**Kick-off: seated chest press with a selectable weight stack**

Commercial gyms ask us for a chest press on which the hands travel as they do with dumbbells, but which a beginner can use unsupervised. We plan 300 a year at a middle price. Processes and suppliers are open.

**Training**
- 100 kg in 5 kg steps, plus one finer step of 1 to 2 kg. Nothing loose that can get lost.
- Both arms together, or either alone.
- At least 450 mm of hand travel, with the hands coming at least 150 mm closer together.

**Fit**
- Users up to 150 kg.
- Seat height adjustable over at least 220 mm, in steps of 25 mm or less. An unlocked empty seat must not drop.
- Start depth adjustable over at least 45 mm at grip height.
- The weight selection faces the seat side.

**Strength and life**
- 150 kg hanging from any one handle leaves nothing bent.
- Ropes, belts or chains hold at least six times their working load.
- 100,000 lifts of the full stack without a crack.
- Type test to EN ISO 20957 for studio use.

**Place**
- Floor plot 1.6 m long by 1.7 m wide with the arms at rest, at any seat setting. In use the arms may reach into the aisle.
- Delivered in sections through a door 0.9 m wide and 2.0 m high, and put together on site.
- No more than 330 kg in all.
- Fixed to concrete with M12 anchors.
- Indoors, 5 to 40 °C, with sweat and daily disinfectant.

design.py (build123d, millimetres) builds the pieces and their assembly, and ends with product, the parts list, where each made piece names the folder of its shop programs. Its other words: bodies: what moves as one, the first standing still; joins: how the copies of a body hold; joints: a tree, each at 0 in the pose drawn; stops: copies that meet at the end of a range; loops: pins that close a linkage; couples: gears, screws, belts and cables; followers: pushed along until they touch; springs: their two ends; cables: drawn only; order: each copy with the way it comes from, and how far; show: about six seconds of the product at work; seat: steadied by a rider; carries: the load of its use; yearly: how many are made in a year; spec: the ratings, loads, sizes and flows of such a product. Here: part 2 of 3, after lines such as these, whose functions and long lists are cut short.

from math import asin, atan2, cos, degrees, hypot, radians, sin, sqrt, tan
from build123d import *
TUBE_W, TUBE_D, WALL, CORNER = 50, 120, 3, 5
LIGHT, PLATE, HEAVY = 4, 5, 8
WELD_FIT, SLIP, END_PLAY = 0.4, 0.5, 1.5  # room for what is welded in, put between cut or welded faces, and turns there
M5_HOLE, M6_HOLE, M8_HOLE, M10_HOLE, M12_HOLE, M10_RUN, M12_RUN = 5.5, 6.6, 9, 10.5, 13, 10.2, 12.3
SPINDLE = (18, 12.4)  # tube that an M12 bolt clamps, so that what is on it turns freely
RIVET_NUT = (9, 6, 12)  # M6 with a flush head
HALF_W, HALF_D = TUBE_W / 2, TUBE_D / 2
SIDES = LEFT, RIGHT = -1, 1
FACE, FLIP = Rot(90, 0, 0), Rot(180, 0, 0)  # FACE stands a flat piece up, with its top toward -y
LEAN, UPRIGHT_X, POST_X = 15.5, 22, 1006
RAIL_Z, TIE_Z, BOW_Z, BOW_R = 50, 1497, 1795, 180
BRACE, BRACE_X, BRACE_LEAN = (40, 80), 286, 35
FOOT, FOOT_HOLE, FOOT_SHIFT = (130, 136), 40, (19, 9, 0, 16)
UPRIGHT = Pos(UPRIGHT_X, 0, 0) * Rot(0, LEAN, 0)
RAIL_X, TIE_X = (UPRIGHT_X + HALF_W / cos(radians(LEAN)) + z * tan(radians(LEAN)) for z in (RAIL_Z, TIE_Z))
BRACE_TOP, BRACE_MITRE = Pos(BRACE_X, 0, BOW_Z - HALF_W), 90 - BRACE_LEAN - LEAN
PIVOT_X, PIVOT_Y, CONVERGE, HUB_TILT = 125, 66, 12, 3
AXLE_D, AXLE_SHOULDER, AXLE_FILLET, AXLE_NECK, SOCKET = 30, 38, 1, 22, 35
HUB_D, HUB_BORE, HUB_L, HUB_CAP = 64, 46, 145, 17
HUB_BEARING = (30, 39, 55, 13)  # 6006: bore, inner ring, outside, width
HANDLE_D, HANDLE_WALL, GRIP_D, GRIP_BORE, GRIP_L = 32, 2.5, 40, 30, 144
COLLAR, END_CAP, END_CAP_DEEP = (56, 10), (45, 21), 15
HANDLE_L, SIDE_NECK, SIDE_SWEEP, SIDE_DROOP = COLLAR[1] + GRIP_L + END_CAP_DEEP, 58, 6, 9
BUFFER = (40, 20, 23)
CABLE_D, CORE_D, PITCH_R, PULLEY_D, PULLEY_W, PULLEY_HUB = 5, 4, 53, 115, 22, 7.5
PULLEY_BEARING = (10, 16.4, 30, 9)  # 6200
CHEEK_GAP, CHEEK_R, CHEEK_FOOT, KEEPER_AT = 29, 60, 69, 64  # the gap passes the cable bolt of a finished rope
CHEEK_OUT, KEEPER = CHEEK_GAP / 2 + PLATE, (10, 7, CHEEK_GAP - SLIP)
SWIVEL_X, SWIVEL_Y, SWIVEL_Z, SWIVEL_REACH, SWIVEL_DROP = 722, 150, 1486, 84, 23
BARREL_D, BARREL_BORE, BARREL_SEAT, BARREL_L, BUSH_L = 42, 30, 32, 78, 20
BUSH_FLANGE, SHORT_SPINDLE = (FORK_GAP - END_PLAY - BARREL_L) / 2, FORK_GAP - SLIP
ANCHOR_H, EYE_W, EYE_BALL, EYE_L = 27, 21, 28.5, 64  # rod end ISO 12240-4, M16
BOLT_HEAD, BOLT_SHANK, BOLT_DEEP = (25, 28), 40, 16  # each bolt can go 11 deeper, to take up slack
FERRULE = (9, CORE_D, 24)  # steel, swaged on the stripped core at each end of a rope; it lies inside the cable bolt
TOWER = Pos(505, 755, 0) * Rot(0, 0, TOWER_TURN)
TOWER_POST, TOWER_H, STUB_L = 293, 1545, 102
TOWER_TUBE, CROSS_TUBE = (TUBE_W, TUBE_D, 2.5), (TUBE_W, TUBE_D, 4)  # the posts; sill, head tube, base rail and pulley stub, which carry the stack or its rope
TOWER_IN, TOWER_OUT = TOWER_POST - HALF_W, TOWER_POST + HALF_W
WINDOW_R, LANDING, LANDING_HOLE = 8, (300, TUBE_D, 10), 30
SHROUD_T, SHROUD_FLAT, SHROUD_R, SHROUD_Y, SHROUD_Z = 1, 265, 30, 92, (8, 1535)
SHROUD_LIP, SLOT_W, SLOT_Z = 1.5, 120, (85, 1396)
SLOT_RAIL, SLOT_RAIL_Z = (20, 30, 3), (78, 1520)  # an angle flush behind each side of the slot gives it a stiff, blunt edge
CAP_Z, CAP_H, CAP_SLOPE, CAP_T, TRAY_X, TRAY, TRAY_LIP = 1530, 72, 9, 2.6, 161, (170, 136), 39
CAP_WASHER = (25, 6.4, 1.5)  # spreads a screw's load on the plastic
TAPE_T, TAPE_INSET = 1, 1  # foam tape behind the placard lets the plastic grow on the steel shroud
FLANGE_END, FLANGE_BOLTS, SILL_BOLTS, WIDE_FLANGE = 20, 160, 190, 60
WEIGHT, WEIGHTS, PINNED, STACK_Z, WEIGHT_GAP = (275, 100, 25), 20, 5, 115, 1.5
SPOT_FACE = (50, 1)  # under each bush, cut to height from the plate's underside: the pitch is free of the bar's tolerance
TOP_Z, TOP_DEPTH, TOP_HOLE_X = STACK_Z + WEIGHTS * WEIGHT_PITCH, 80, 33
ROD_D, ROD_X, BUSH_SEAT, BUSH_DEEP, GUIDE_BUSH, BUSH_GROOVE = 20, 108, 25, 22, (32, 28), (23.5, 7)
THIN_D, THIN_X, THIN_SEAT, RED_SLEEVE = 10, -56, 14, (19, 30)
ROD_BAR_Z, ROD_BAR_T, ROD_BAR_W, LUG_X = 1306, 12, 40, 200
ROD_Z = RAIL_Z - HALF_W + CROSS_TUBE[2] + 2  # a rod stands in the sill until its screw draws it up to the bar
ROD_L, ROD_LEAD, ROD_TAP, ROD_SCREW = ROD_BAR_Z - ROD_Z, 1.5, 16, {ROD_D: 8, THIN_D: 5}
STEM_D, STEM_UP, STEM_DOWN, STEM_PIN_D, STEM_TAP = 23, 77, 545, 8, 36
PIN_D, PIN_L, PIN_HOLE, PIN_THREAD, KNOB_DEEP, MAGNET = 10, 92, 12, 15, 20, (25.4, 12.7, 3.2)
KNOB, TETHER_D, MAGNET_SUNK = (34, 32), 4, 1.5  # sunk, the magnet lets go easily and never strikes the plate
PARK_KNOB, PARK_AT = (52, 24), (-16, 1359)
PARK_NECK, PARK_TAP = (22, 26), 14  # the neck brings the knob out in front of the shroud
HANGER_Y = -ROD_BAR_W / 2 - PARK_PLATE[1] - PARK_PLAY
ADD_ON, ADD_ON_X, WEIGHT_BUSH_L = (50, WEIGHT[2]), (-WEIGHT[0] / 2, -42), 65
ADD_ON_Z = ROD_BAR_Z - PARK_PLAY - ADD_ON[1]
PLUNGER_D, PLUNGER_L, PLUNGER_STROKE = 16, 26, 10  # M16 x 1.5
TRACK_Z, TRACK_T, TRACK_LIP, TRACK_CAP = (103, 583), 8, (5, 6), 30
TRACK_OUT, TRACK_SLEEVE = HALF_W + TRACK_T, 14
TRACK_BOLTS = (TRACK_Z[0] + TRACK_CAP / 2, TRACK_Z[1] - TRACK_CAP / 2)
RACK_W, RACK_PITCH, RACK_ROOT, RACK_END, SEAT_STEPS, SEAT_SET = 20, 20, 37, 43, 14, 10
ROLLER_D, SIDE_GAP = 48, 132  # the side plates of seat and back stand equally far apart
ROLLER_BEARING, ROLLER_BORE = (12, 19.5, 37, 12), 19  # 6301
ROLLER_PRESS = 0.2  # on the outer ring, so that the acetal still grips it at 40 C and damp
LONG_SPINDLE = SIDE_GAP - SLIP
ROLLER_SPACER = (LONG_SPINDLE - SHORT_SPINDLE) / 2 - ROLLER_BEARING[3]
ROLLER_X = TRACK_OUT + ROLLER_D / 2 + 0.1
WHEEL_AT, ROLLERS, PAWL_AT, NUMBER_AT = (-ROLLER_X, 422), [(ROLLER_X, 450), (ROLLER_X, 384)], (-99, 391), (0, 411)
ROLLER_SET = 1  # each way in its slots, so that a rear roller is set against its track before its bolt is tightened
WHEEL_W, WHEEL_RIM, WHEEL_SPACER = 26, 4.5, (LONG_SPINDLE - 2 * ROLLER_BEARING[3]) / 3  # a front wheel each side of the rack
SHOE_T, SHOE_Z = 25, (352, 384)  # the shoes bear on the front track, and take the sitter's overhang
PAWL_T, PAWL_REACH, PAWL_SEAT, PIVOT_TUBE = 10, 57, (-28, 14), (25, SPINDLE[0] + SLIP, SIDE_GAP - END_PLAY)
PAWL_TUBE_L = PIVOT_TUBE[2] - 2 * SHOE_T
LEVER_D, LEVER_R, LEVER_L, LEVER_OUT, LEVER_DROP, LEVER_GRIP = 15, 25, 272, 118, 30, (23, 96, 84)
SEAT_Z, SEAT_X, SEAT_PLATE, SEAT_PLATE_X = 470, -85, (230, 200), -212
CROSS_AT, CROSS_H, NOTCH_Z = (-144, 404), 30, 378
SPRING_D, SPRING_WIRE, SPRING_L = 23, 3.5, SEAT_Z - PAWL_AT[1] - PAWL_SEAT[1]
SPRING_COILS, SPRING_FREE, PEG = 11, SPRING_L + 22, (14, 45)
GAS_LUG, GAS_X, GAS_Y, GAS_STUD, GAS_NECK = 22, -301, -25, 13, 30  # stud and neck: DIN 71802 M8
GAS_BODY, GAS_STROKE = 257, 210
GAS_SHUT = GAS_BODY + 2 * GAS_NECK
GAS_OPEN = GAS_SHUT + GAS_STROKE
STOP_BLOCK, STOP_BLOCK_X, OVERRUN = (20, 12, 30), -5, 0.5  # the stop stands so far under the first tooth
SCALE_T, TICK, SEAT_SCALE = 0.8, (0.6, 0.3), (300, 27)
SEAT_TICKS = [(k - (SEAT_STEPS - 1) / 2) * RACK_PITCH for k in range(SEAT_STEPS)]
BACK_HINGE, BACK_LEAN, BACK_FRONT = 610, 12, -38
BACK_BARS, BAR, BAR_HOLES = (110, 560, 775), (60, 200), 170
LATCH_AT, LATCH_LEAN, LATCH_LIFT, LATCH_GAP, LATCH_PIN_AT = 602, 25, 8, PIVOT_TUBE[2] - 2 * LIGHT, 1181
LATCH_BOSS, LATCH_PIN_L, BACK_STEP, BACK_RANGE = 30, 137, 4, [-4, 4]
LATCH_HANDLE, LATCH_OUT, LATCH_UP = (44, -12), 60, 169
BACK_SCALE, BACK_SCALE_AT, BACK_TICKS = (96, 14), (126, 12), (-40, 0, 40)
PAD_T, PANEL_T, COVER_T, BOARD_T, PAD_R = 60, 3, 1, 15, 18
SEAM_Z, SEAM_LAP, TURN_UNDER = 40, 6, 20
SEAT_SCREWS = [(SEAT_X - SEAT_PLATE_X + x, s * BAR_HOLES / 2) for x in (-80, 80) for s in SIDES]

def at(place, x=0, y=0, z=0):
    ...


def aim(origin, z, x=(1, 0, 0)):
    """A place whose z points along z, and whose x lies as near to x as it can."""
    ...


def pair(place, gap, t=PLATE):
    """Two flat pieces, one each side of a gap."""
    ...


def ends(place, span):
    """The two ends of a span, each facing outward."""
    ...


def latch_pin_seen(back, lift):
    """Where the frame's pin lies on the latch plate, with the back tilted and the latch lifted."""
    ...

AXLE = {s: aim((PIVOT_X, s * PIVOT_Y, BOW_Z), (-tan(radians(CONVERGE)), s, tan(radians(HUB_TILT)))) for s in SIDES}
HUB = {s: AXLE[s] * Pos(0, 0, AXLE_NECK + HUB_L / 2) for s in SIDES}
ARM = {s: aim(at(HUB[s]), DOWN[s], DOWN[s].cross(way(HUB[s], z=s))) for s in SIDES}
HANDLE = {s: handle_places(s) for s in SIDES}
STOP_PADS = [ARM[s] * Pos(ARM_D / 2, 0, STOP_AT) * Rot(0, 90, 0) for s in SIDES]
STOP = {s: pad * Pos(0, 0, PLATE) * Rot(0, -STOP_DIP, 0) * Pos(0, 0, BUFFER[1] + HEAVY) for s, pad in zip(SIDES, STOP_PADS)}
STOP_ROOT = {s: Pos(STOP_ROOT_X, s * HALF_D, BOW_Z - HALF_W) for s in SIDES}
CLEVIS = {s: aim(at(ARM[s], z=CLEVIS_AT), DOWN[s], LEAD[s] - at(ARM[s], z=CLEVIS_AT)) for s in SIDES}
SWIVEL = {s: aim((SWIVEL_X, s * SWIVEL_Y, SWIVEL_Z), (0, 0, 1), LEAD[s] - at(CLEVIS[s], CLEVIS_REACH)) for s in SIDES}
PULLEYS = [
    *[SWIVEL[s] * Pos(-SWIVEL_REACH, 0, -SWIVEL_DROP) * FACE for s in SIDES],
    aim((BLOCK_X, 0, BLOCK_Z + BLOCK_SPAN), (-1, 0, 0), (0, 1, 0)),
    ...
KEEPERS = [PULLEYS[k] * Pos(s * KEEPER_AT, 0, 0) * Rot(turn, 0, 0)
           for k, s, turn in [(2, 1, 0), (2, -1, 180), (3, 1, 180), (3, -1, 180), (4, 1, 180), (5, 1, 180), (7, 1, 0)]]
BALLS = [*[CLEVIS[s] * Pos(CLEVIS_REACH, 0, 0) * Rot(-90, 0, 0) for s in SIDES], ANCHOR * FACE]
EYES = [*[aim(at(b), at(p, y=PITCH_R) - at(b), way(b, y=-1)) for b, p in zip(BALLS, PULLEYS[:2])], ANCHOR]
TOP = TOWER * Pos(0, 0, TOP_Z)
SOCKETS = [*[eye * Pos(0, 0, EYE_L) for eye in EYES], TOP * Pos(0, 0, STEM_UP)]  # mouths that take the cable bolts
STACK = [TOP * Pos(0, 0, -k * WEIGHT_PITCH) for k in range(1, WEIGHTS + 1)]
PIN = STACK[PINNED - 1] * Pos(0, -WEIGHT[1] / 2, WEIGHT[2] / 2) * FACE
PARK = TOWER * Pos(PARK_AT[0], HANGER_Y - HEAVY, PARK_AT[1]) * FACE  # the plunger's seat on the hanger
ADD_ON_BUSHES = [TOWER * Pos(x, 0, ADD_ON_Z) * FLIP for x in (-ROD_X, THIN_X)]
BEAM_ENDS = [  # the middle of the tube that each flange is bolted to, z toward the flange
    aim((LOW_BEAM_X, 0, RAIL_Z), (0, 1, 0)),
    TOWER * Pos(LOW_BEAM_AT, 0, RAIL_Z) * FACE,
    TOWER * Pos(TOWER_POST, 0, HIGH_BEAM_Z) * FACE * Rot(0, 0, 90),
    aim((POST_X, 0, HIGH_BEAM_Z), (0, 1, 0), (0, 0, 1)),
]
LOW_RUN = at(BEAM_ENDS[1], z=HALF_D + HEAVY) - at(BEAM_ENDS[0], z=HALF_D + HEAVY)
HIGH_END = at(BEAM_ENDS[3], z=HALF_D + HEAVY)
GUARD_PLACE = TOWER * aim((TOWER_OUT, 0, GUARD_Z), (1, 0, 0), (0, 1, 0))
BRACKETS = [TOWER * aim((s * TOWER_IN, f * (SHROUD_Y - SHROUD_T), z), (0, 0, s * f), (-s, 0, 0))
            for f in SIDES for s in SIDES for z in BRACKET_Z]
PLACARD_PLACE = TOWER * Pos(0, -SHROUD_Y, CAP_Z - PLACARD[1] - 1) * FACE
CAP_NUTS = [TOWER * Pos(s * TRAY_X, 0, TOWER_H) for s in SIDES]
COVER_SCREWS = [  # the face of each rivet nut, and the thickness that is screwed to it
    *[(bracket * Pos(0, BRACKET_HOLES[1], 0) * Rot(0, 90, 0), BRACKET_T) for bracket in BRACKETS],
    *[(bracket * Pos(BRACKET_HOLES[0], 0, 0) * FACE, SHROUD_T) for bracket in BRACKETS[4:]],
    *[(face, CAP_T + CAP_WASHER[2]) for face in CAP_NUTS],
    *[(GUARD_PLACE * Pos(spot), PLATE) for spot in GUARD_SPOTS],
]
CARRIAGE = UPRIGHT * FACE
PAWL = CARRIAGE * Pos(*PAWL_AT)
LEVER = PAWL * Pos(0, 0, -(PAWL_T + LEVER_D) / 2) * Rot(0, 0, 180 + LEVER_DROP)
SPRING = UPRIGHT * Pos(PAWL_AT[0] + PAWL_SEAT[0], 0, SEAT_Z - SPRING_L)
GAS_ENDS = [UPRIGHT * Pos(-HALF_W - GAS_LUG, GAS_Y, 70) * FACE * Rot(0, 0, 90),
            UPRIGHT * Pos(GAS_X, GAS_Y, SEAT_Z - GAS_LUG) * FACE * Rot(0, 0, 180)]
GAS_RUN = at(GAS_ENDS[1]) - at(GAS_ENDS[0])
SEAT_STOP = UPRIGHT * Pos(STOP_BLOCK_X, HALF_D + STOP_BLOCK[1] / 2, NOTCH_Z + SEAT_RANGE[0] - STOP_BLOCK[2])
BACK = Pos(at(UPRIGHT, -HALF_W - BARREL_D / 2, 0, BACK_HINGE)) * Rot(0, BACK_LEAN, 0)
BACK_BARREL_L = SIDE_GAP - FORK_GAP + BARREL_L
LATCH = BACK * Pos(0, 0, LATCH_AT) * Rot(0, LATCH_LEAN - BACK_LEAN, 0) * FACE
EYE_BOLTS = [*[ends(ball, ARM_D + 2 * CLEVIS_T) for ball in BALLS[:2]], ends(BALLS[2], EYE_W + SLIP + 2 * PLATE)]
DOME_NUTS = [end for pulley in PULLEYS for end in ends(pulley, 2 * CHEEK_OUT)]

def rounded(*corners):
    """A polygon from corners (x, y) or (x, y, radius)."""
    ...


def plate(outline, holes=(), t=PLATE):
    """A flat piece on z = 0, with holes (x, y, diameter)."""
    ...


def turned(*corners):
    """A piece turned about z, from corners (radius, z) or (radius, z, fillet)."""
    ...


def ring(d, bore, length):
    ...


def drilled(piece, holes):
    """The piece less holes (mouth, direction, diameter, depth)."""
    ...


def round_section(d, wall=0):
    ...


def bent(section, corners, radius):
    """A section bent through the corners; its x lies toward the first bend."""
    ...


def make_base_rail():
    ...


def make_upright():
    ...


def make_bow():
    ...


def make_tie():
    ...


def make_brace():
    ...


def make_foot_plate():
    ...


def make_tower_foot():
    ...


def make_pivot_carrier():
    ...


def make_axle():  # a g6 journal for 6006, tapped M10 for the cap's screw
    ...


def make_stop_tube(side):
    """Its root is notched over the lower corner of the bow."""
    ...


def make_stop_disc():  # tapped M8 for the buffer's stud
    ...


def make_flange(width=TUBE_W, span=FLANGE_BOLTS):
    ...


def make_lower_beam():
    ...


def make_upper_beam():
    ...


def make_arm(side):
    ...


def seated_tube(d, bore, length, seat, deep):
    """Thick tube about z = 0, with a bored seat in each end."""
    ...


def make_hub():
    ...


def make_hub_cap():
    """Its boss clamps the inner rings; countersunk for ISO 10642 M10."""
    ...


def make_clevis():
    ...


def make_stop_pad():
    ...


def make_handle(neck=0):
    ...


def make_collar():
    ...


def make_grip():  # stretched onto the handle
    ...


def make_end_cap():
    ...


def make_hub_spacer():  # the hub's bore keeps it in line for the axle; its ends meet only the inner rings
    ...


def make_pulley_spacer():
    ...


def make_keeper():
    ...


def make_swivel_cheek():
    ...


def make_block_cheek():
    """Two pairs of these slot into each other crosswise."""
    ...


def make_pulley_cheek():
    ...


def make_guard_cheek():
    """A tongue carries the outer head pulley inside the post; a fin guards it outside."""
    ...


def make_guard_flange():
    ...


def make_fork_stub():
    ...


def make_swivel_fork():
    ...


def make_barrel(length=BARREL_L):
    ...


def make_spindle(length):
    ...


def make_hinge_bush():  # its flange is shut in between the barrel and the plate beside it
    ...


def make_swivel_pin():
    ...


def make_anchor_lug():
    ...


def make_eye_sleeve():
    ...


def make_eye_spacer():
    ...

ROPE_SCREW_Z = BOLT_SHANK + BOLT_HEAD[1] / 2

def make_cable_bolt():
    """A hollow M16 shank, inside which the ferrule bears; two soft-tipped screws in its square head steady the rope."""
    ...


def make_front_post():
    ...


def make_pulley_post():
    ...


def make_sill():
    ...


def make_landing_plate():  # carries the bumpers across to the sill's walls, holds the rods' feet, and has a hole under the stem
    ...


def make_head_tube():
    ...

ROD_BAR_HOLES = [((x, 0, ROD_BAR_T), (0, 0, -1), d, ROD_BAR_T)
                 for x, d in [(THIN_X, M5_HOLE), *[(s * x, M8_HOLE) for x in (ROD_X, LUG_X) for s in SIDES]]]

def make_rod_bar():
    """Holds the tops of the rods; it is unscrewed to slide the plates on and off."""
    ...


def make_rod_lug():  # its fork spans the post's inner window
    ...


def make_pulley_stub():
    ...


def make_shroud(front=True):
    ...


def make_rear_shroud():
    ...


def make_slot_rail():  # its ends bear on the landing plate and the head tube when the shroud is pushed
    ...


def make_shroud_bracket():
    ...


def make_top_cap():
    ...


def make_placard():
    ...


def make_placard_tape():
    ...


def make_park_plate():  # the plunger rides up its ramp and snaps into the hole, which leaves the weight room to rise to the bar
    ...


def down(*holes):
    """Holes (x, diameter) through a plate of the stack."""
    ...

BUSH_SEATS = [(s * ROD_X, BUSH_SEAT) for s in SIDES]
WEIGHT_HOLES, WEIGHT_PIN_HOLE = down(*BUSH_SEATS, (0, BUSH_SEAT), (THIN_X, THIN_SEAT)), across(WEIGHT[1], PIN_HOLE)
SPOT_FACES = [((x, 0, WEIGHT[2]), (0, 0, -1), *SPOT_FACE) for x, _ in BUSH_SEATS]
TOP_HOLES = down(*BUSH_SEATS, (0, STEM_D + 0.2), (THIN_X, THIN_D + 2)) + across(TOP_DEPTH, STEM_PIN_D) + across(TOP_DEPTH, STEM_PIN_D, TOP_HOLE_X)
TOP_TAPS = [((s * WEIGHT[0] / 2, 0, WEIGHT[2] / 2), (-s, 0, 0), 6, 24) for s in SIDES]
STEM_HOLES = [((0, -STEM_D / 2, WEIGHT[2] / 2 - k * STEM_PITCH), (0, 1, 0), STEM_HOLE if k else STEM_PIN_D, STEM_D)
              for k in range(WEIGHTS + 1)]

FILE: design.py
def make_weight_plate(depth=WEIGHT[1], holes=WEIGHT_HOLES + WEIGHT_PIN_HOLE + SPOT_FACES):
    with BuildPart() as part:
        with BuildSketch(Plane.YZ):
            RectangleRounded(depth, WEIGHT[2], 2, align=(Align.CENTER, Align.MIN))
        extrude(amount=WEIGHT[0] / 2, both=True)
    return drilled(part.part, holes)

def make_plate_bush():  # floats in its plate, and its flange carries the next
    bore, r, flange, high = ROD_D / 2 + 0.4, (BUSH_SEAT - SLIP) / 2, SPOT_FACE[0] / 2 - 1, WEIGHT_GAP + SPOT_FACE[1]
    return turned((bore, -4), (r - 0.6, -4), (r, -3), (r, 0, 0.4), (flange, 0), (flange, high), (bore + 0.2, high))


def top_bush(rod, spigot, d, high):
    bore, r = (rod + SLIP) / 2, spigot / 2
    return turned((bore, -BUSH_DEEP), (r - 0.5, -BUSH_DEEP), (r, 1 - BUSH_DEEP), (r, 0), (d / 2, 0), (d / 2, high, 2), (bore, high))


GUIDE_BUSH_SIZES = (ROD_D, BUSH_SEAT - 0.1, *GUIDE_BUSH)


def make_guide_bush():  # a set screw in its groove keeps it in the top plate or the add-on weight
    with BuildPart() as part:
        add(top_bush(*GUIDE_BUSH_SIZES))
        with Locations((0, 0, -(WEIGHT[2] + BUSH_GROOVE[1]) / 2)):
            add(ring(GUIDE_BUSH[0], *BUSH_GROOVE), mode=Mode.SUBTRACT)
    return part.part


def make_red_sleeve():
    """The buffer on which the add-on weight rides, and which ends the lift."""
    return ring(RED_SLEEVE[0], THIN_D + SLIP, RED_SLEEVE[1])


def make_stem():  # tapped M16 for the cable bolt
    r, floor = STEM_D / 2, STEM_UP - STEM_TAP - 6
    return drilled(turned((0, -STEM_DOWN), (r - 6, -STEM_DOWN), (r, 14 - STEM_DOWN), (r, STEM_UP), (8, STEM_UP), (8, floor), (0, floor)), STEM_HOLES)


def rod_tap(d, past=0):
    return [((0, 0, ROD_L), (0, 0, -1), ROD_SCREW[d], ROD_TAP + past)]


def make_rod(d=ROD_D):
    with BuildPart() as part:
        add(ring(d, 0, ROD_L))
        chamfer(part.edges().filter_by(GeomType.CIRCLE), ROD_LEAD)
    return drilled(part.part, rod_tap(d, 2))


BUMPER = (70, ROD_D + 1, STACK_Z - RAIL_Z - HALF_W - LANDING[2])


def make_bumper():
    return ring(*BUMPER)


def make_selector_pin():  # M10 into the knob
    r, top = PIN_D / 2, PIN_THREAD
    return turned((0, -PIN_L), (r - 2, -PIN_L), (r, 4 - PIN_L), (r, top - 1), (r - 1, top), (0, top))


MAGNET_POCKET, TETHER_HOLE = (MAGNET[0] + 0.2, MAGNET[2] + MAGNET_SUNK), TETHER_D + SLIP


def make_pin_knob():
    r, length, pocket, deep, hole = KNOB[0] / 2, KNOB[1], MAGNET_POCKET[0] / 2, MAGNET_POCKET[1], TETHER_HOLE / 2
    return turned((pocket, 0), (r, 0, 1), (r, length, 3), (hole, length), (hole, KNOB_DEEP), (PIN_D / 2, KNOB_DEEP), (PIN_D / 2, deep), (pocket, deep))


def make_park_knob():
    """Draws the plunger, and is the handle by which the add-on weight is lowered and lifted; tapped M8."""
    r, neck, under, deep = PARK_KNOB[0] / 2, PARK_NECK[0] / 2, PARK_NECK[1], PARK_TAP + 2.5
    top = under + PARK_KNOB[1]
    return turned((4, 0), (neck, 0), (neck, under, 5), (r, under, 3), (r, top, 3), (0, top), (0, deep), (4, deep))


ADD_ON_HOLES, ADD_ON_MIDDLE = down(BUSH_SEATS[0], (THIN_X, THIN_SEAT)), HANGER_Y + ADD_ON[0] / 2
HANGER_TAP = [((0, 0, HEAVY), (0, 0, -1), PLUNGER_D, HEAVY + 4)]


def make_add_on_weight():
    with BuildPart() as part:
        with BuildSketch(Plane.YZ.offset(ADD_ON_X[0])), Locations((ADD_ON_MIDDLE, 0)):
            RectangleRounded(*ADD_ON, 2, align=(Align.CENTER, Align.MIN))
        extrude(amount=ADD_ON_X[1] - ADD_ON_X[0])
    return drilled(part.part, ADD_ON_HOLES + TOP_TAPS[:1])


def make_weight_bush():  # so long that the weight doesn't cock on the thin rod
    return top_bush(THIN_D, THIN_SEAT + 0.1, RED_SLEEVE[0], WEIGHT_BUSH_L)


def make_hanger():
    """The face plate of the add-on weight, which carries the plunger."""
    foot, leg = ADD_ON_Z + 6 - PARK_AT[1], ADD_ON_X[1] - 5 - PARK_AT[0]
    outline = rounded((leg - 34, foot, 3), (leg, foot, 3), (leg, -57, 4), (32, -57, 8), (32, 26, 16), (-34, 26, 20))
    return drilled(plate(outline, t=HEAVY), HANGER_TAP)


# ---------------------------------------------------------------- seat
def track_outline():
    lip, deep = TRACK_LIP
    half = [(HALF_W, HALF_D + SLIP), (HALF_W - deep, HALF_D + SLIP), (HALF_W - deep, HALF_D + lip), (TRACK_OUT, HALF_D + lip)]
    return half + [(x, -y) for x, y in half[::-1]]


TRACK_HOLES = [((TRACK_OUT, 0, z), (-1, 0, 0), M8_HOLE, TRACK_T) for z in TRACK_BOLTS]
RACK_HOLES = [((-RACK_END, z, RACK_W / 2), (1, 0, 0), M8_HOLE, RACK_END - TRACK_OUT - LIGHT) for z in TRACK_BOLTS]


def make_track():
    with BuildPart() as part:
        with BuildSketch(Plane.XY.offset(TRACK_Z[0])):
            add(rounded(*track_outline()))
        extrude(amount=TRACK_Z[1] - TRACK_Z[0])
    return drilled(part.part, TRACK_HOLES)


def make_track_sleeve():
    return ring(TRACK_SLEEVE, M8_HOLE, TUBE_W)


def make_track_cap():
    return plate(RectangleRounded(TRACK_CAP, TUBE_D + 2 * TRACK_LIP[0], 2), [(0, 0, M8_HOLE)], LIGHT)


def make_seat_stop():  # meets the notch of the far carriage side squarely
    return plate(Rectangle(*STOP_BLOCK[:2]), t=STOP_BLOCK[2])

def make_rack():
    """Right-angled teeth: the flank that carries the pawl is square to the line from its pivot."""
    half, (low, high), cap, step = RACK_PITCH / 2, TRACK_Z, -TRACK_OUT - LIGHT, TRACK_CAP + SLIP
    first = PAWL_AT[1] - PAWL_REACH + half / 2 + (1 - SEAT_SET) * RACK_PITCH - half
    count = 2 * int((TRACK_BOLTS[1] - 20 - first) / RACK_PITCH) + 1
    teeth = [(-RACK_ROOT, first + k * half, 2.5) if k % 2 else (-RACK_ROOT - half, first + k * half, 3.5) for k in range(count)]
    run = RACK_ROOT + half - RACK_END
    outline = rounded((-TRACK_OUT, low + step), (cap, low + step), (cap, low), (-RACK_END, low), (-RACK_END, first - run), *teeth,
                      (-RACK_END, teeth[-1][1] + run), (-RACK_END, high), (cap, high), (cap, high - step), (-TRACK_OUT, high - step))
    return drilled(plate(outline, t=RACK_W), RACK_HOLES)


def scale_strip(size, ticks):
    """A stuck-on scale with an engraved tick for each position."""
    with BuildPart() as part:
        with BuildSketch():
            RectangleRounded(*size, 3)
        extrude(amount=SCALE_T)
        with BuildSketch(Plane.XY.offset(SCALE_T)), Locations([(x, 0) for x in ticks]):
            Rectangle(TICK[0], size[1] / 2)
        extrude(amount=-TICK[1], mode=Mode.SUBTRACT)
    return part.part


def make_seat_scale():
    return scale_strip(SEAT_SCALE, SEAT_TICKS)


def make_carriage_side():
    with BuildSketch() as sketch:
        add(rounded((-331, SEAT_Z), (-331, 446, 13), (-240, 445, 110), (-173, 387, 70), (-35, 349, 5), (-24, NOTCH_Z, 12), (16, NOTCH_Z, 12),
                    (22, 344, 8), (96, 338, 38), (92, 498, 38), (-82, 460, 5), (-92, SEAT_Z)))
        with Locations(CROSS_AT):
            Rectangle(PLATE + WELD_FIT, CROSS_H + WELD_FIT, mode=Mode.SUBTRACT)
        with Locations(ROLLERS):
            SlotCenterToCenter(2 * ROLLER_SET, M12_RUN, mode=Mode.SUBTRACT)
    return plate(sketch.sketch, [(*WHEEL_AT, M12_RUN), (*PAWL_AT, M12_RUN), (*NUMBER_AT, 25)])


def make_cross_plate():
    return plate(Rectangle(CROSS_H, SIDE_GAP + 2 * PLATE))


def make_seat_plate():
    return plate(RectangleRounded(*SEAT_PLATE, 20), [(x + SEAT_PLATE_X - SEAT_X, y, M8_HOLE) for x, y in SEAT_SCREWS])

def make_spring_peg():
    return ring(PEG[0], 0, PEG[1])


def make_gas_lug():
    return plate(rounded((-18, -GAS_LUG), (18, -GAS_LUG), (13, 13, 12), (-13, 13, 12)), [(0, 0, 8 + SLIP)])


ROLLER_SEAT, SHOE_HOLE = ROLLER_BEARING[2] - ROLLER_PRESS, SPINDLE[0] - 0.1


def make_roller():  # shut in between its two bearings
    length = SIDE_GAP - END_PLAY
    return seated_tube(ROLLER_D, ROLLER_BORE, length, ROLLER_SEAT, (length - SHORT_SPINDLE + SLIP) / 2)


def make_front_wheel():  # its shoulder keeps it off the rack, and the shoe keeps it on its bearing
    r, seat, bore, deep = ROLLER_D / 2, ROLLER_SEAT / 2, ROLLER_SEAT / 2 - 3, WHEEL_RIM + ROLLER_BEARING[3]
    return turned((seat + 0.8, 0), (r, 0, 1), (r, WHEEL_W, 1), (bore, WHEEL_W), (bore, deep), (seat, deep), (seat, 0.8))


def make_shoe():  # pressed on the sleeves of both front bolts; only its toe meets the track
    face, (low, high) = ROLLER_D / 2 - ROLLER_X, SHOE_Z
    outline = rounded((face, low, 5), (face, high, 30), (face - 5, high + 16, 30), (face - 5, 450, 18), (-128, 394, 18), (-106, 372, 18))
    return plate(outline, [(*spot, SHOE_HOLE) for spot in (WHEEL_AT, PAWL_AT)], SHOE_T)


def make_pivot_tube(length=PIVOT_TUBE[2]):
    return ring(*PIVOT_TUBE[:2], length)


def make_pawl():
    (x, y), tip, edge = PAWL_SEAT, PAWL_REACH * sqrt(2), PAWL_SEAT[0] - SPRING_D / 2
    with BuildSketch() as sketch:
        Circle(21)
        add(rounded((0, -18), (tip, -7, 2), (tip, 6.8, 3.5), (tip - 20, 6.8, 20), (0, 18)), rotation=-45)
        add(rounded((0, y), (x + 5.5, y), (x + 3, y + 7, 1.5), (x - 3, y + 7, 1.5), (x - 5.5, y), (edge, y), (edge, -8, 10), (x + 2, -22, 5), (0, -18)))
        Circle(tip - 0.1, mode=Mode.INTERSECT)  # its end is an arc about the pivot, just clear of the tooth that it drops into
    return plate(sketch.sketch, [(0, 0, PIVOT_TUBE[0] + WELD_FIT)], PAWL_T)


def make_pawl_spring():
    return ring(SPRING_D, SPRING_D - 2 * SPRING_WIRE, SPRING_L)


LEVER_CORNERS = [(PIVOT_TUBE[0] / 2, 0, 0), (LEVER_L, 0, 0), (LEVER_L, 0, LEVER_OUT)]
LATCH_CORNERS = [(0, 0, 0), (0, 0, LATCH_OUT), (0, LATCH_UP, LATCH_OUT)]


def make_seat_lever():
    return bent(round_section(LEVER_D), LEVER_CORNERS, LEVER_R)


# ---------------------------------------------------------------- back and pads
def make_back_side():
    outline = rounded((BACK_FRONT + 6, -20, 12), (20, -20, 12), (22, 735, 200), (8, 818, 25), (BACK_FRONT, 812), (BACK_FRONT, 30, 20))
    return plate(outline, [(0, 0, M12_RUN), (0, LATCH_AT, M12_RUN)], LIGHT)


def make_pad_bar():
    return plate(RectangleRounded(*BAR, 10), [(0, s * BAR_HOLES / 2, M8_HOLE) for s in SIDES])


def make_latch_plate():
    """Lifted, it lets the frame's pin run along the slot; let down, one of three notches takes the pin."""
    with BuildSketch() as sketch:
        add(rounded((-22, 22, 20), (-22, -20, 20), (15, -42, 20), (202, -51, 22), (176, 22, 16)))
        with BuildLine(mode=Mode.PRIVATE) as paths:
            ThreePointArc([latch_pin_seen(back, LATCH_LIFT) for back in (BACK_RANGE[0], 0, BACK_RANGE[1])])
            for back in (-BACK_STEP, 0, BACK_STEP):
                ThreePointArc([latch_pin_seen(back, lift) + Vector(SLIP, 0) for lift in (0, LATCH_LIFT / 2, LATCH_LIFT)])
        for path in paths.edges():
            SlotArc(path, SPINDLE[0] + 2 * SLIP, mode=Mode.SUBTRACT)
    return plate(sketch.sketch, [(0, 0, PIVOT_TUBE[0] + WELD_FIT)], LIGHT)


def make_back_scale():
    return scale_strip(BACK_SCALE, BACK_TICKS)


def make_latch_handle():
    return bent(round_section(LEVER_D), LATCH_CORNERS, LEVER_R)


def make_latch_boss():
    return ring(LATCH_BOSS, SPINDLE[0] + SLIP, TUBE_D)


def pad_outline(half, inset):
    with BuildSketch() as sketch:
        add(rounded(*half, *[(x, -y, r) for x, y, r in half[::-1]]))
        if inset:
            offset(amount=-inset)
    return sketch.sketch


def cushion(half, inset, bottom):
    """The pad's shape from the height bottom up, less inset."""
    with BuildPart() as part:
        with BuildSketch(Plane.XY.offset(bottom)):
            add(pad_outline(half, inset))
        extrude(amount=PAD_T - inset - bottom, taper=1)
        fillet(part.edges().group_by(Axis.Z)[-1], PAD_R - inset)
    return part.part


def pad_straights(half):
    """The middle of each straight side, on the board's underside, with x inward; and its length."""
    face = pad_outline(half, 0).face()
    sides = [(edge @ 0.5, (edge % 0.5).cross(Vector(0, 0, 1)), edge.length) for edge in face.edges().filter_by(GeomType.LINE)]
    return [(aim(middle + (0, 0, PANEL_T), (0, 0, 1), side if face.is_inside(middle + side) else -side), length) for middle, side, length in sides]


def make_pad_panel(half, screws):
    return plate(pad_outline(half, 3), [(*spot, M8_HOLE) for spot in screws], PANEL_T)


def make_pad_board(half, screws):  # a rebate takes the cloth that is turned under
    with BuildPart() as part:
        add(plate(pad_outline(half, COVER_T), [(*spot, 10) for spot in screws], BOARD_T))
        with BuildSketch():
            add(pad_outline(half, 0))
            add(pad_outline(half, COVER_T + TURN_UNDER), mode=Mode.SUBTRACT)
        extrude(amount=COVER_T, mode=Mode.SUBTRACT)
    return part.part


def make_pad_foam(half):
    return cushion(half, 2 * COVER_T, PANEL_T + BOARD_T)


def make_pad_cover(half):
    """The top panel of the vinyl, drawn taut over the foam; its edge is stitched inside the band."""
    with BuildPart() as part:
        add(cushion(half, COVER_T, SEAM_Z - SEAM_LAP))
        add(cushion(half, 2 * COVER_T, SEAM_Z - SEAM_LAP), mode=Mode.SUBTRACT)
    return part.part


def make_pad_band(half):  # clipped at the corners and turned under the board
    t = COVER_T
    with BuildPart() as part:
        with BuildSketch(Plane.XY.offset(PANEL_T)):
            add(pad_outline(half, 0))
            add(pad_outline(half, t), mode=Mode.SUBTRACT)
        extrude(amount=SEAM_Z - PANEL_T)
        for side, length in pad_straights(half):
            with BuildSketch(side * FACE):
                Rectangle(4 * t, 4 * t)
            extrude(amount=length / 2 - t, both=True, mode=Mode.SUBTRACT)
            with BuildSketch(side * FACE):
                add(rounded((0, 3 * t), (0, 0, 2 * t), (TURN_UNDER, 0), (TURN_UNDER, t), (t, t, t), (t, 3 * t)))
            extrude(amount=length / 2 - 2 * t, both=True)
    return part.part


# ---------------------------------------------------------------- bought parts
def with_hexagon(piece, flats, z, height, mode=Mode.ADD, bore=0):
    with BuildPart() as part:
        add(piece)
        with BuildSketch(Plane.XY.offset(z)):
            RegularPolygon(flats / 2, 6, major_radius=False)
        extrude(amount=height, mode=mode)
        if bore:
            Cylinder(bore / 2, 2 * height, mode=Mode.SUBTRACT)
    return part.part


def stud(d, length):
    return turned((0, 0), (d / 2, 0), (d / 2, -length), (0, -length))


def hex_bolt(length):
    return with_hexagon(stud(12, length), 18, 0, 7.5)


def button_screw(d, length):
    head = turned((0, -length), (d / 2, -length), (d / 2, 0), (0.875 * d, 0), (0.875 * d, 0.1 * d), (0.6 * d, 0.55 * d, 0.4 * d), (0, 0.55 * d))
    return with_hexagon(head, 0.6 * d, 0.25 * d, d, Mode.SUBTRACT)


def set_screw(d, length):
    return with_hexagon(stud(d, length), d / 2, -0.4 * length, length, Mode.SUBTRACT)


def lock_nut(d, flats, high):
    return with_hexagon(ring(0.9 * flats, d, high + 0.3 * d), flats, 0, high, bore=d)


def dome_nut(d, flats):
    r = 0.475 * flats
    return with_hexagon(turned((d / 2, 0), (r, 0), (r, 2 * d, r - 0.3), (0, 2 * d), (0, 1.2 * d), (d / 2, 1.2 * d)), flats, 0, 0.8 * d, bore=d)


def bearing(bore, middle, outside, width, corner=0.3):
    inner = turned((bore / 2, 0, corner), (middle / 2, 0), (middle / 2, width), (bore / 2, width, corner))
    return inner, ring(outside, middle + 0.6, width)


def pulley_wheel():
    """A grooved rim on a ribbed web; its maker presses the bearing in against a lip."""
    r, w, root = PULLEY_D / 2, PULLEY_W / 2, PITCH_R - CABLE_D / 2
    seat, deep = (size / 2 for size in PULLEY_BEARING[2:])
    half = [(seat + 3, PULLEY_HUB), (seat + 3, 1.5), (root - 3, 1.5), (root - 3, 4), (r - 4, w, 2), (r, w), (r, 7), (root, 2, 3)]
    bore = [(seat - 2, -PULLEY_HUB), (seat - 2, -deep), (seat - 0.04, -deep), (seat - 0.04, PULLEY_HUB)]
    with BuildPart() as part:
        add(turned(*bore, *half, *[(x, -z, *f) for x, z, *f in half[::-1]]))
        with BuildSketch():
            with PolarLocations(33, 6):
                Rectangle(32, 2)
        extrude(amount=3.8, both=True)
    return part.part


def rod_end():
    with BuildPart() as part:
        Cylinder(21, 15, rotation=(90, 0, 0))
        add(turned((0, 15), (7, 15), (11, 23), (11, EYE_L - 9), (13, EYE_L - 8), (13, EYE_L), (8, EYE_L), (8, EYE_L - 28), (0, EYE_L - 28)))
        Sphere(EYE_BALL / 2 + 0.05, mode=Mode.SUBTRACT)
    return part.part


def rod_end_ball():
    with BuildPart() as part:
        Sphere(EYE_BALL / 2)
        Box(EYE_BALL + 1, EYE_BALL + 1, EYE_W, mode=Mode.INTERSECT)
        Hole(8)
    return part.part


def with_socket(piece):
    """A gas spring's end, with a DIN 71805 socket for a 13 ball."""
    with BuildPart() as part:
        add(piece)
        Sphere(10)
        Sphere(6.55, mode=Mode.SUBTRACT)
        with Locations((0, 7.5, 0)):
            Cylinder(5.5, 9, rotation=(90, 0, 0), mode=Mode.SUBTRACT)
    return part.part


def gas_spring():
    """Rod and cylinder; fully open it ends the seat's rise."""
    mouth, piston = GAS_NECK + GAS_BODY, 8
    rod = GAS_OPEN - mouth + 4 * piston
    floor, gland = GAS_SHUT - rod, mouth - 3 * piston
    return (with_socket(turned((0, 8), (6, 8), (6, GAS_NECK), (5, GAS_NECK), (5, rod - piston), (8.9, rod - piston), (8.9, rod), (0, rod))),
            with_socket(turned((0, 8), (6, 8), (6, GAS_NECK), (11, GAS_NECK, 2), (11, mouth - 26), (12.5, mouth - 25), (12.5, mouth, 2),
                               (5.05, mouth), (5.05, gland), (9, gland), (9, floor), (0, floor))))


def plunger():
    """Body and pin; a spring between them pushes the pin out."""
    r, pin, tip, stop = PLUNGER_D / 2, PIN_D / 2, -HEAVY - PLUNGER_STROKE, PLUNGER_STROKE + 4
    body = turned((pin + 0.05, -HEAVY), (r, -HEAVY), (r, PLUNGER_L), (4.05, PLUNGER_L), (4.05, stop), (pin + 0.05, stop))
    stud_end = PLUNGER_L + PARK_TAP - 2
    return (with_hexagon(body, 19, 0, 6, bore=PIN_D + 0.1),
            turned((0, tip), (pin, tip, 2), (pin, stop - PLUNGER_STROKE), (4, stop - PLUNGER_STROKE), (4, stud_end), (0, stud_end)))


def staple():
    outline = rounded((-6.4, 0), (6.4, 0), (6.4, 10), (5.7, 10), (5.7, 0.7), (-5.7, 0.7), (-5.7, 10), (-6.4, 10))
    with BuildPart() as part:
        with BuildSketch(Plane.YZ):
            add(outline)
        extrude(amount=0.45, both=True)
    return part.part


def lever_grip():
    """A fluted sleeve with a domed end, stretched onto the rod; z = 0 is where the rod ends."""
    d, length, deep = LEVER_GRIP
    r, bore, top = d / 2, LEVER_D / 2 - 0.4, length - deep
    with BuildPart() as part:
        add(turned((bore, -deep), (r + 0.5, -deep), (r + 0.5, 5 - deep), (r, 6 - deep), (r - 0.8, top, 9), (0, top), (0, 0), (bore - 0.3, 0)))
        with PolarLocations(r + 1, 8), Locations((0, 0, 10 - deep)):
            add(turned((0, 0), (2.8, 0, 2.5), (2.8, length), (0, length)), mode=Mode.SUBTRACT)
    return part.part


def ball_stud():
    with BuildPart() as part:
        Sphere(6.5)
        add(turned((0, 0), (3.5, 0), (3.5, -10), (7, -10.5), (7, -GAS_STUD), (4, -GAS_STUD), (4, -GAS_STUD - 16.5), (0, -GAS_STUD - 16.5)))
    return part.part


def tube_plug():
    with BuildPart() as part:
        with BuildSketch():
            RectangleRounded(TUBE_W, TUBE_D, CORNER)
        extrude(amount=5)
        fillet(part.edges().group_by(Axis.Z)[-1], 3)
        with BuildSketch():
            RectangleRounded(TUBE_W - 2 * CROSS_TUBE[2], TUBE_D - 2 * CROSS_TUBE[2], CORNER)
            offset(amount=-2, mode=Mode.SUBTRACT)
        extrude(amount=-15)
    return part.part


def up(z):
    return Pos(0, 0, z)


def placed(piece, places, shift=Location()):
    return [place * shift * piece for place in places]


if __name__ == "__main__":
    LYING = Rot(0, 90, 0)
    HANDLES, HUBS, SWIVELS = HANDLE[LEFT] + HANDLE[RIGHT], HUB.values(), SWIVEL.values()
    FEET = [Pos(UPRIGHT_X - FOOT_SHIFT[0], 0) * Rot(0, 0, 180), Pos(POST_X + FOOT_SHIFT[1], 0),
            *[TOWER * Rot(0, 0, turn) * Pos(TOWER_POST + shift, 0) for turn, shift in zip((180, 0), FOOT_SHIFT[2:])]]
    HUB_SEATS = [seat for hub in HUBS for seat in ends(hub, HUB_L - 2 * HUB_BEARING[3])]
    WHEEL_SEATS = ends(CARRIAGE * Pos(WHEEL_AT), WHEEL_SPACER)
    ROLLER_SEATS = [seat for spot in ROLLERS for seat in ends(CARRIAGE * Pos(spot), SHORT_SPINDLE)]
    BOARD, LATCH_FACE = up(PANEL_T), LATCH * up(LATCH_GAP / 2 + LIGHT)
    hub_inner, hub_outer = bearing(*HUB_BEARING, AXLE_FILLET)
    pulley_inner, pulley_outer = bearing(*PULLEY_BEARING)
    roller_inner, roller_outer = bearing(*ROLLER_BEARING)
    gas_rod, gas_cylinder = gas_spring()
    plunger_body, plunger_pin = plunger()
    cap_screw = with_hexagon(turned((0, -35), (5, -35), (5, -6.2), (11.2, 0), (0, 0)), 6, -4.4, 5, Mode.SUBTRACT)
    buffer = turned((0, -BUFFER[1]), (BUFFER[0] / 2, -BUFFER[1], 3), (BUFFER[0] / 2, 0), (4, 0), (4, BUFFER[2]), (0, BUFFER[2]))
    t_nut = turned((4, -11), (5, -11), (5, 0), (11, 0), (11, 1.5), (4, 1.5))
    assembly = Compound(children=[
        Pos(RAIL_X, 0, RAIL_Z) * LYING * make_base_rail(),  # Base rail-1
        UPRIGHT * make_upright(),  # Upright-1
        Pos(POST_X, 0, 0) * make_bow(),  # Bow-1
        Pos(TIE_X, 0, TIE_Z) * LYING * make_tie(),  # Tie-1
        BRACE_TOP * Rot(0, 180 - BRACE_LEAN, 0) * make_brace(),  # Brace-1
        *placed(make_foot_plate(), FEET[:3]),  # Foot plate
        FEET[3] * make_tower_foot(),  # Tower foot-1
        Pos(PIVOT_X, 0, BOW_Z) * make_pivot_carrier(),  # Pivot carrier-1
        *placed(make_axle(), AXLE.values()),  # Axle
        STOP_ROOT[LEFT] * make_stop_tube(LEFT),  # Left stop tube-1
        STOP_ROOT[RIGHT] * make_stop_tube(RIGHT),  # Right stop tube-1
        *placed(make_stop_disc(), STOP.values(), up(-HEAVY)),  # Stop disc
        *placed(buffer, STOP.values(), up(-HEAVY)),  # Buffer

        aim(at(BEAM_ENDS[0], z=HALF_D + HEAVY), LOW_RUN) * make_lower_beam(),  # Lower beam-1
        Pos(HIGH_END) * make_upper_beam(),  # Upper beam-1
        *placed(make_flange(), BEAM_ENDS[::2], up(HALF_D)),  # Flange
        BEAM_ENDS[1] * up(HALF_D) * make_flange(span=SILL_BOLTS),  # Sill flange-1
        BEAM_ENDS[3] * up(HALF_D) * make_flange(WIDE_FLANGE),  # Wide flange-1

        ARM[LEFT] * make_arm(LEFT),  # Left arm-1
        ARM[RIGHT] * make_arm(RIGHT),  # Right arm-1
        *placed(make_hub(), HUBS),  # Hub
        *placed(hub_inner, HUB_SEATS),  # Hub inner ring
        *placed(hub_outer, HUB_SEATS),  # Hub outer ring
        *placed(make_hub_spacer(), HUBS, up(HUB_BEARING[3] - HUB_L / 2)),  # Hub spacer
        *placed(make_hub_cap(), HUBS, up(HUB_L / 2)),  # Hub cap
        *placed(cap_screw, HUBS, up(HUB_L / 2 + HUB_CAP)),  # Hub screw
        *placed(make_clevis(), CLEVIS.values()),  # Clevis
        *placed(make_stop_pad(), STOP_PADS),  # Stop pad
        *placed(make_handle(), HANDLES[::2]),  # Hanging handle
        *placed(make_handle(SIDE_NECK), HANDLES[1::2], up(-SIDE_NECK)),  # Side handle
        *placed(make_collar(), HANDLES),  # Collar
        *placed(make_grip(), HANDLES, up(COLLAR[1])),  # Grip
        *placed(make_end_cap(), HANDLES, up(COLLAR[1] + GRIP_L)),  # End cap
        *placed(set_screw(5, 6), HANDLES, Pos(HANDLE_D / 2 + 6, 0, HANDLE_L - END_CAP_DEEP / 2) * LYING),  # End cap screw

        *placed(make_fork_stub(), [aim((SWIVEL_X, s * HALF_D, TIE_Z), (0, s, 0)) for s in SIDES]),  # Fork stub
        *placed(make_swivel_fork(), [Pos(at(SWIVEL[s])) * Rot(0, 0, 90 * s) for s in SIDES]),  # Swivel fork
        *placed(make_barrel(), SWIVELS),  # Swivel barrel
        *placed(make_swivel_pin(), SWIVELS),  # Swivel pin

        *placed(make_hinge_bush(), [*[end for s in SWIVELS for end in ends(s, BARREL_L)], *ends(BACK * FACE, BACK_BARREL_L)]),  # Hinge bush
        *placed(make_swivel_cheek(), [cheek for p in PULLEYS[:2] for cheek in pair(p, CHEEK_GAP)]),  # Swivel cheek
        *placed(make_block_cheek(), [cheek for p in PULLEYS[2:4] for cheek in pair(p, CHEEK_GAP)]),  # Block cheek
        *placed(make_pulley_cheek(), [cheek for k in (4, 5, 7) for cheek in pair(PULLEYS[k], CHEEK_GAP)]),  # Pulley cheek
        *placed(make_guard_cheek(), pair(PULLEYS[6], CHEEK_GAP)),  # Guard cheek
        GUARD_PLACE * make_guard_flange(),  # Guard flange-1
        *placed(pulley_wheel(), PULLEYS),  # Pulley
        *placed(pulley_inner, PULLEYS, up(-PULLEY_BEARING[3] / 2)),  # Pulley inner ring
        *placed(pulley_outer, PULLEYS, up(-PULLEY_BEARING[3] / 2)),  # Pulley outer ring
        *placed(make_pulley_spacer(), [end for p in PULLEYS for end in ends(p, PULLEY_BEARING[3])]),  # Pulley spacer
        *placed(stud(10, 65), PULLEYS, up(32.5)),  # Pulley stud
        *placed(ring(20, 10.5, 2), [*DOME_NUTS, *[bolt[0] for bolt in EYE_BOLTS]]),  # Washer M10
        *placed(dome_nut(10, 16), DOME_NUTS, up(2)),  # Dome nut M10
        *placed(make_keeper(), KEEPERS, up(-KEEPER[2] / 2)),  # Keeper
        *placed(button_screw(6, 45), KEEPERS, FLIP * up(CHEEK_OUT)),  # Keeper screw
        *placed(dome_nut(6, 10), KEEPERS, up(CHEEK_OUT)),  # Dome nut M6
        *placed(make_anchor_lug(), pair(BALLS[2], EYE_W + SLIP)),  # Anchor lug
        *placed(rod_end(), EYES),  # Rod end
        *placed(rod_end_ball(), BALLS),  # Rod end ball
        *placed(make_eye_sleeve(), BALLS, up(0.1 - EYE_W / 2)),  # Eye sleeve
        *placed(make_eye_spacer(), [end for ball in BALLS[:2] for end in ends(ball, EYE_W)]),  # Eye spacer
        *placed(button_screw(10, 70), [bolt[1] for bolt in EYE_BOLTS[:2]]),  # Clevis bolt
        EYE_BOLTS[2][1] * button_screw(10, 45),  # Anchor bolt-1
        *placed(lock_nut(10, 16, 8.4), [bolt[0] for bolt in EYE_BOLTS], up(2)),  # Nut M10
        *placed(make_cable_bolt(), SOCKETS, up(-BOLT_DEEP)),  # Cable bolt
        *placed(ring(*FERRULE), SOCKETS, up(-BOLT_DEEP)),  # Ferrule
        *placed(with_hexagon(ring(23, 16, 8), 24, 0, 8, bore=16), SOCKETS),  # Jam nut
        *placed(set_screw(10, 10), [end for s in SOCKETS for end in ends(s * up(ROPE_SCREW_Z - BOLT_DEEP) * FACE, CABLE_D + 20)]),  # Rope screw

        TOWER * Pos(-TOWER_POST, 0, 0) * make_front_post(),  # Front post-1
        TOWER * Pos(TOWER_POST, 0, 0) * make_pulley_post(),  # Pulley post-1
        TOWER * up(RAIL_Z) * LYING * make_sill(),  # Sill-1
        TOWER * up(TOWER_H - HALF_W) * LYING * make_head_tube(),  # Head tube-1
        TOWER * up(RAIL_Z + HALF_W) * make_landing_plate(),  # Landing plate-1
        *placed(make_rod_lug(), [TOWER * Rot(0, 0, turn) for turn in (180, 0)], up(ROD_BAR_Z - ROD_BAR_T)),  # Rod lug
        TOWER * up(ROD_BAR_Z) * make_rod_bar(),  # Rod bar-1
        *placed(button_screw(8, 25), [TOWER * Pos(hole[0]) for hole in ROD_BAR_HOLES[1:]], up(ROD_BAR_Z)),  # Rod screw
        TOWER * Pos(THIN_X, 0, ROD_BAR_Z + ROD_BAR_T) * button_screw(5, 25),  # Thin rod screw-1
        TOWER * Pos(TOWER_OUT, 0, RAIL_Z) * LYING * make_pulley_stub(),  # Pulley stub-1
        TOWER * Pos(TOWER_OUT + STUB_L, 0, RAIL_Z) * LYING * tube_plug(),  # Tube plug-1
        TOWER * make_shroud(),  # Front shroud-1
        *placed(make_slot_rail(), [TOWER * Pos(s * SLOT_W / 2, SHROUD_T - SHROUD_Y, z) * Rot(0, turn, 0)
                                   for s, z, turn in zip(SIDES, SLOT_RAIL_Z[::-1], (180, 0))]),  # Slot rail
        TOWER * make_rear_shroud(),  # Rear shroud-1
        *placed(make_shroud_bracket(), BRACKETS),  # Shroud bracket
        *placed(ring(*RIVET_NUT), [face for face, _ in COVER_SCREWS], up(-RIVET_NUT[2])),  # Rivet nut
        *placed(button_screw(6, 16), [face * up(t) for face, t in COVER_SCREWS]),  # Cover screw
        *placed(ring(*CAP_WASHER), CAP_NUTS, up(CAP_T)),  # Cap washer
        TOWER * up(CAP_Z) * make_top_cap(),  # Top cap-1
        PLACARD_PLACE * make_placard_tape(),  # Placard tape-1
        PLACARD_PLACE * up(TAPE_T) * make_placard(),  # Placard-1

        *placed(make_weight_plate(), STACK),  # Weight plate
        *placed(make_plate_bush(), [weight * Pos(s * ROD_X, 0, WEIGHT[2] - SPOT_FACE[1]) for weight in STACK for s in SIDES]),  # Plate bush
        TOP * make_weight_plate(TOP_DEPTH, TOP_HOLES + TOP_TAPS),  # Top plate-1
        *placed(make_guide_bush(), [*[TOP * Pos(s * ROD_X, 0, WEIGHT[2]) for s in SIDES], ADD_ON_BUSHES[0]]),  # Guide bush
        *placed(set_screw(6, 16), [*ends(TOP * up(WEIGHT[2] / 2) * LYING, 0), TOWER * up(ADD_ON_Z + WEIGHT[2] / 2) * LYING * FLIP],
                up(ROD_X + BUSH_GROOVE[0] / 2 + 16)),  # Bush screw
        TOP * Pos(THIN_X, 0, WEIGHT[2]) * make_red_sleeve(),  # Red sleeve-1
        TOP * make_stem(),  # Stem-1
        TOP * Pos(0, 35, WEIGHT[2] / 2) * FACE * ring(STEM_PIN_D, 5, 70),  # Stem pin-1
        *placed(make_rod(), [TOWER * Pos(s * ROD_X, 0, ROD_Z) for s in SIDES]),  # Guide rod
        TOWER * Pos(THIN_X, 0, ROD_Z) * make_rod(THIN_D),  # Thin rod-1
        *placed(make_bumper(), [TOWER * Pos(s * ROD_X, 0, STACK_Z - BUMPER[2]) for s in SIDES]),  # Bumper
        PIN * make_selector_pin(),  # Selector pin-1
        PIN * up(MAGNET_SUNK) * ring(*MAGNET),  # Magnet-1
        PIN * make_pin_knob(),  # Pin knob-1
        TOWER * Pos(PARK_AT[0], -ROD_BAR_W / 2, ROD_BAR_Z) * make_park_plate(),  # Park plate-1
        TOWER * up(ADD_ON_Z) * make_add_on_weight(),  # Add on weight-1
        ADD_ON_BUSHES[1] * make_weight_bush(),  # Weight bush-1
        PARK * up(-HEAVY) * make_hanger(),  # Hanger-1
        PARK * plunger_body,  # Plunger body-1
        PARK * plunger_pin,  # Plunger pin-1
        PARK * up(PLUNGER_L) * make_park_knob(),  # Park knob-1

        *placed(make_track(), [UPRIGHT * Rot(0, 0, 180), UPRIGHT]),  # Track
        *placed(make_track_sleeve(), [UPRIGHT * Pos(-HALF_W, 0, z) * LYING for z in TRACK_BOLTS]),  # Track sleeve
        *placed(make_track_cap(), [UPRIGHT * Rot(0, 0, turn) * Pos(TRACK_OUT, 0, z) * LYING for turn in (180, 0) for z in TRACK_BOLTS]),  # Track cap
        SEAT_STOP * make_seat_stop(),  # Seat stop-1
        CARRIAGE * up(-RACK_W / 2) * make_rack(),  # Rack-1
        *placed(button_screw(8, 90), [UPRIGHT * Pos(-RACK_END, 0, z) * LYING * FLIP for z in TRACK_BOLTS]),  # Rack screw
        *placed(lock_nut(8, 13, 6.8), [UPRIGHT * Pos(TRACK_OUT + LIGHT, 0, z) * LYING for z in TRACK_BOLTS]),  # Nut M8
        *placed(lock_nut(8, 13, 6.8), GAS_ENDS, FLIP * up(GAS_STUD + PLATE)),  # Nut M8
        CARRIAGE * Pos(0, NUMBER_AT[1] - SEAT_TICKS[SEAT_SET - 1], HALF_D) * Rot(0, 0, 90) * make_seat_scale(),  # Seat scale-1
        *placed(make_carriage_side(), pair(CARRIAGE, SIDE_GAP)),  # Carriage side
        UPRIGHT * Pos(CROSS_AT[0] - PLATE / 2, 0, CROSS_AT[1]) * LYING * make_cross_plate(),  # Cross plate-1
        UPRIGHT * Pos(SEAT_PLATE_X, 0, SEAT_Z) * make_seat_plate(),  # Seat plate-1
        *placed(make_roller(), [CARRIAGE * Pos(spot) for spot in ROLLERS]),  # Roller
        *placed(make_front_wheel(), WHEEL_SEATS, up(-WHEEL_RIM)),  # Front wheel
        *placed(roller_inner, ROLLER_SEATS + WHEEL_SEATS),  # Roller inner ring
        *placed(roller_outer, ROLLER_SEATS + WHEEL_SEATS),  # Roller outer ring

        *placed(make_spindle(WHEEL_SPACER), [WHEEL_SEATS[0] * FLIP, *[seat * up(ROLLER_BEARING[3]) for seat in WHEEL_SEATS]]),  # Wheel spacer
        *placed(make_shoe(), pair(CARRIAGE, LONG_SPINDLE - 2 * SHOE_T, SHOE_T)),  # Shoe
        *placed(make_spindle(ROLLER_SPACER), ROLLER_SEATS, up(ROLLER_BEARING[3])),  # Roller spacer
        *placed(make_spindle(SHORT_SPINDLE), [*[CARRIAGE * Pos(spot) for spot in ROLLERS], *SWIVELS], up(-SHORT_SPINDLE / 2)),  # Short sleeve
        *placed(make_spindle(LONG_SPINDLE), [PAWL, LATCH, BACK * FACE], up(-LONG_SPINDLE / 2)),  # Long sleeve
        PAWL * up(-PAWL_TUBE_L / 2) * make_pivot_tube(PAWL_TUBE_L),  # Pawl tube-1
        LATCH * up(-PIVOT_TUBE[2] / 2) * make_pivot_tube(),  # Pivot tube-1
        PAWL * up(-PAWL_T / 2) * make_pawl(),  # Pawl-1
        LEVER * make_seat_lever(),  # Seat lever-1
        SPRING * make_pawl_spring(),  # Pawl spring-1
        SPRING * up(SPRING_L - PEG[1]) * make_spring_peg(),  # Spring peg-1
        *placed(make_gas_lug(), GAS_ENDS, up(-GAS_STUD - PLATE)),  # Gas lug
        *placed(ball_stud(), GAS_ENDS),  # Ball stud
        aim(at(GAS_ENDS[0]), GAS_RUN) * gas_rod,  # Gas rod-1
        aim(at(GAS_ENDS[1]), -GAS_RUN, (-1, 0, 0)) * gas_cylinder,  # Gas cylinder-1
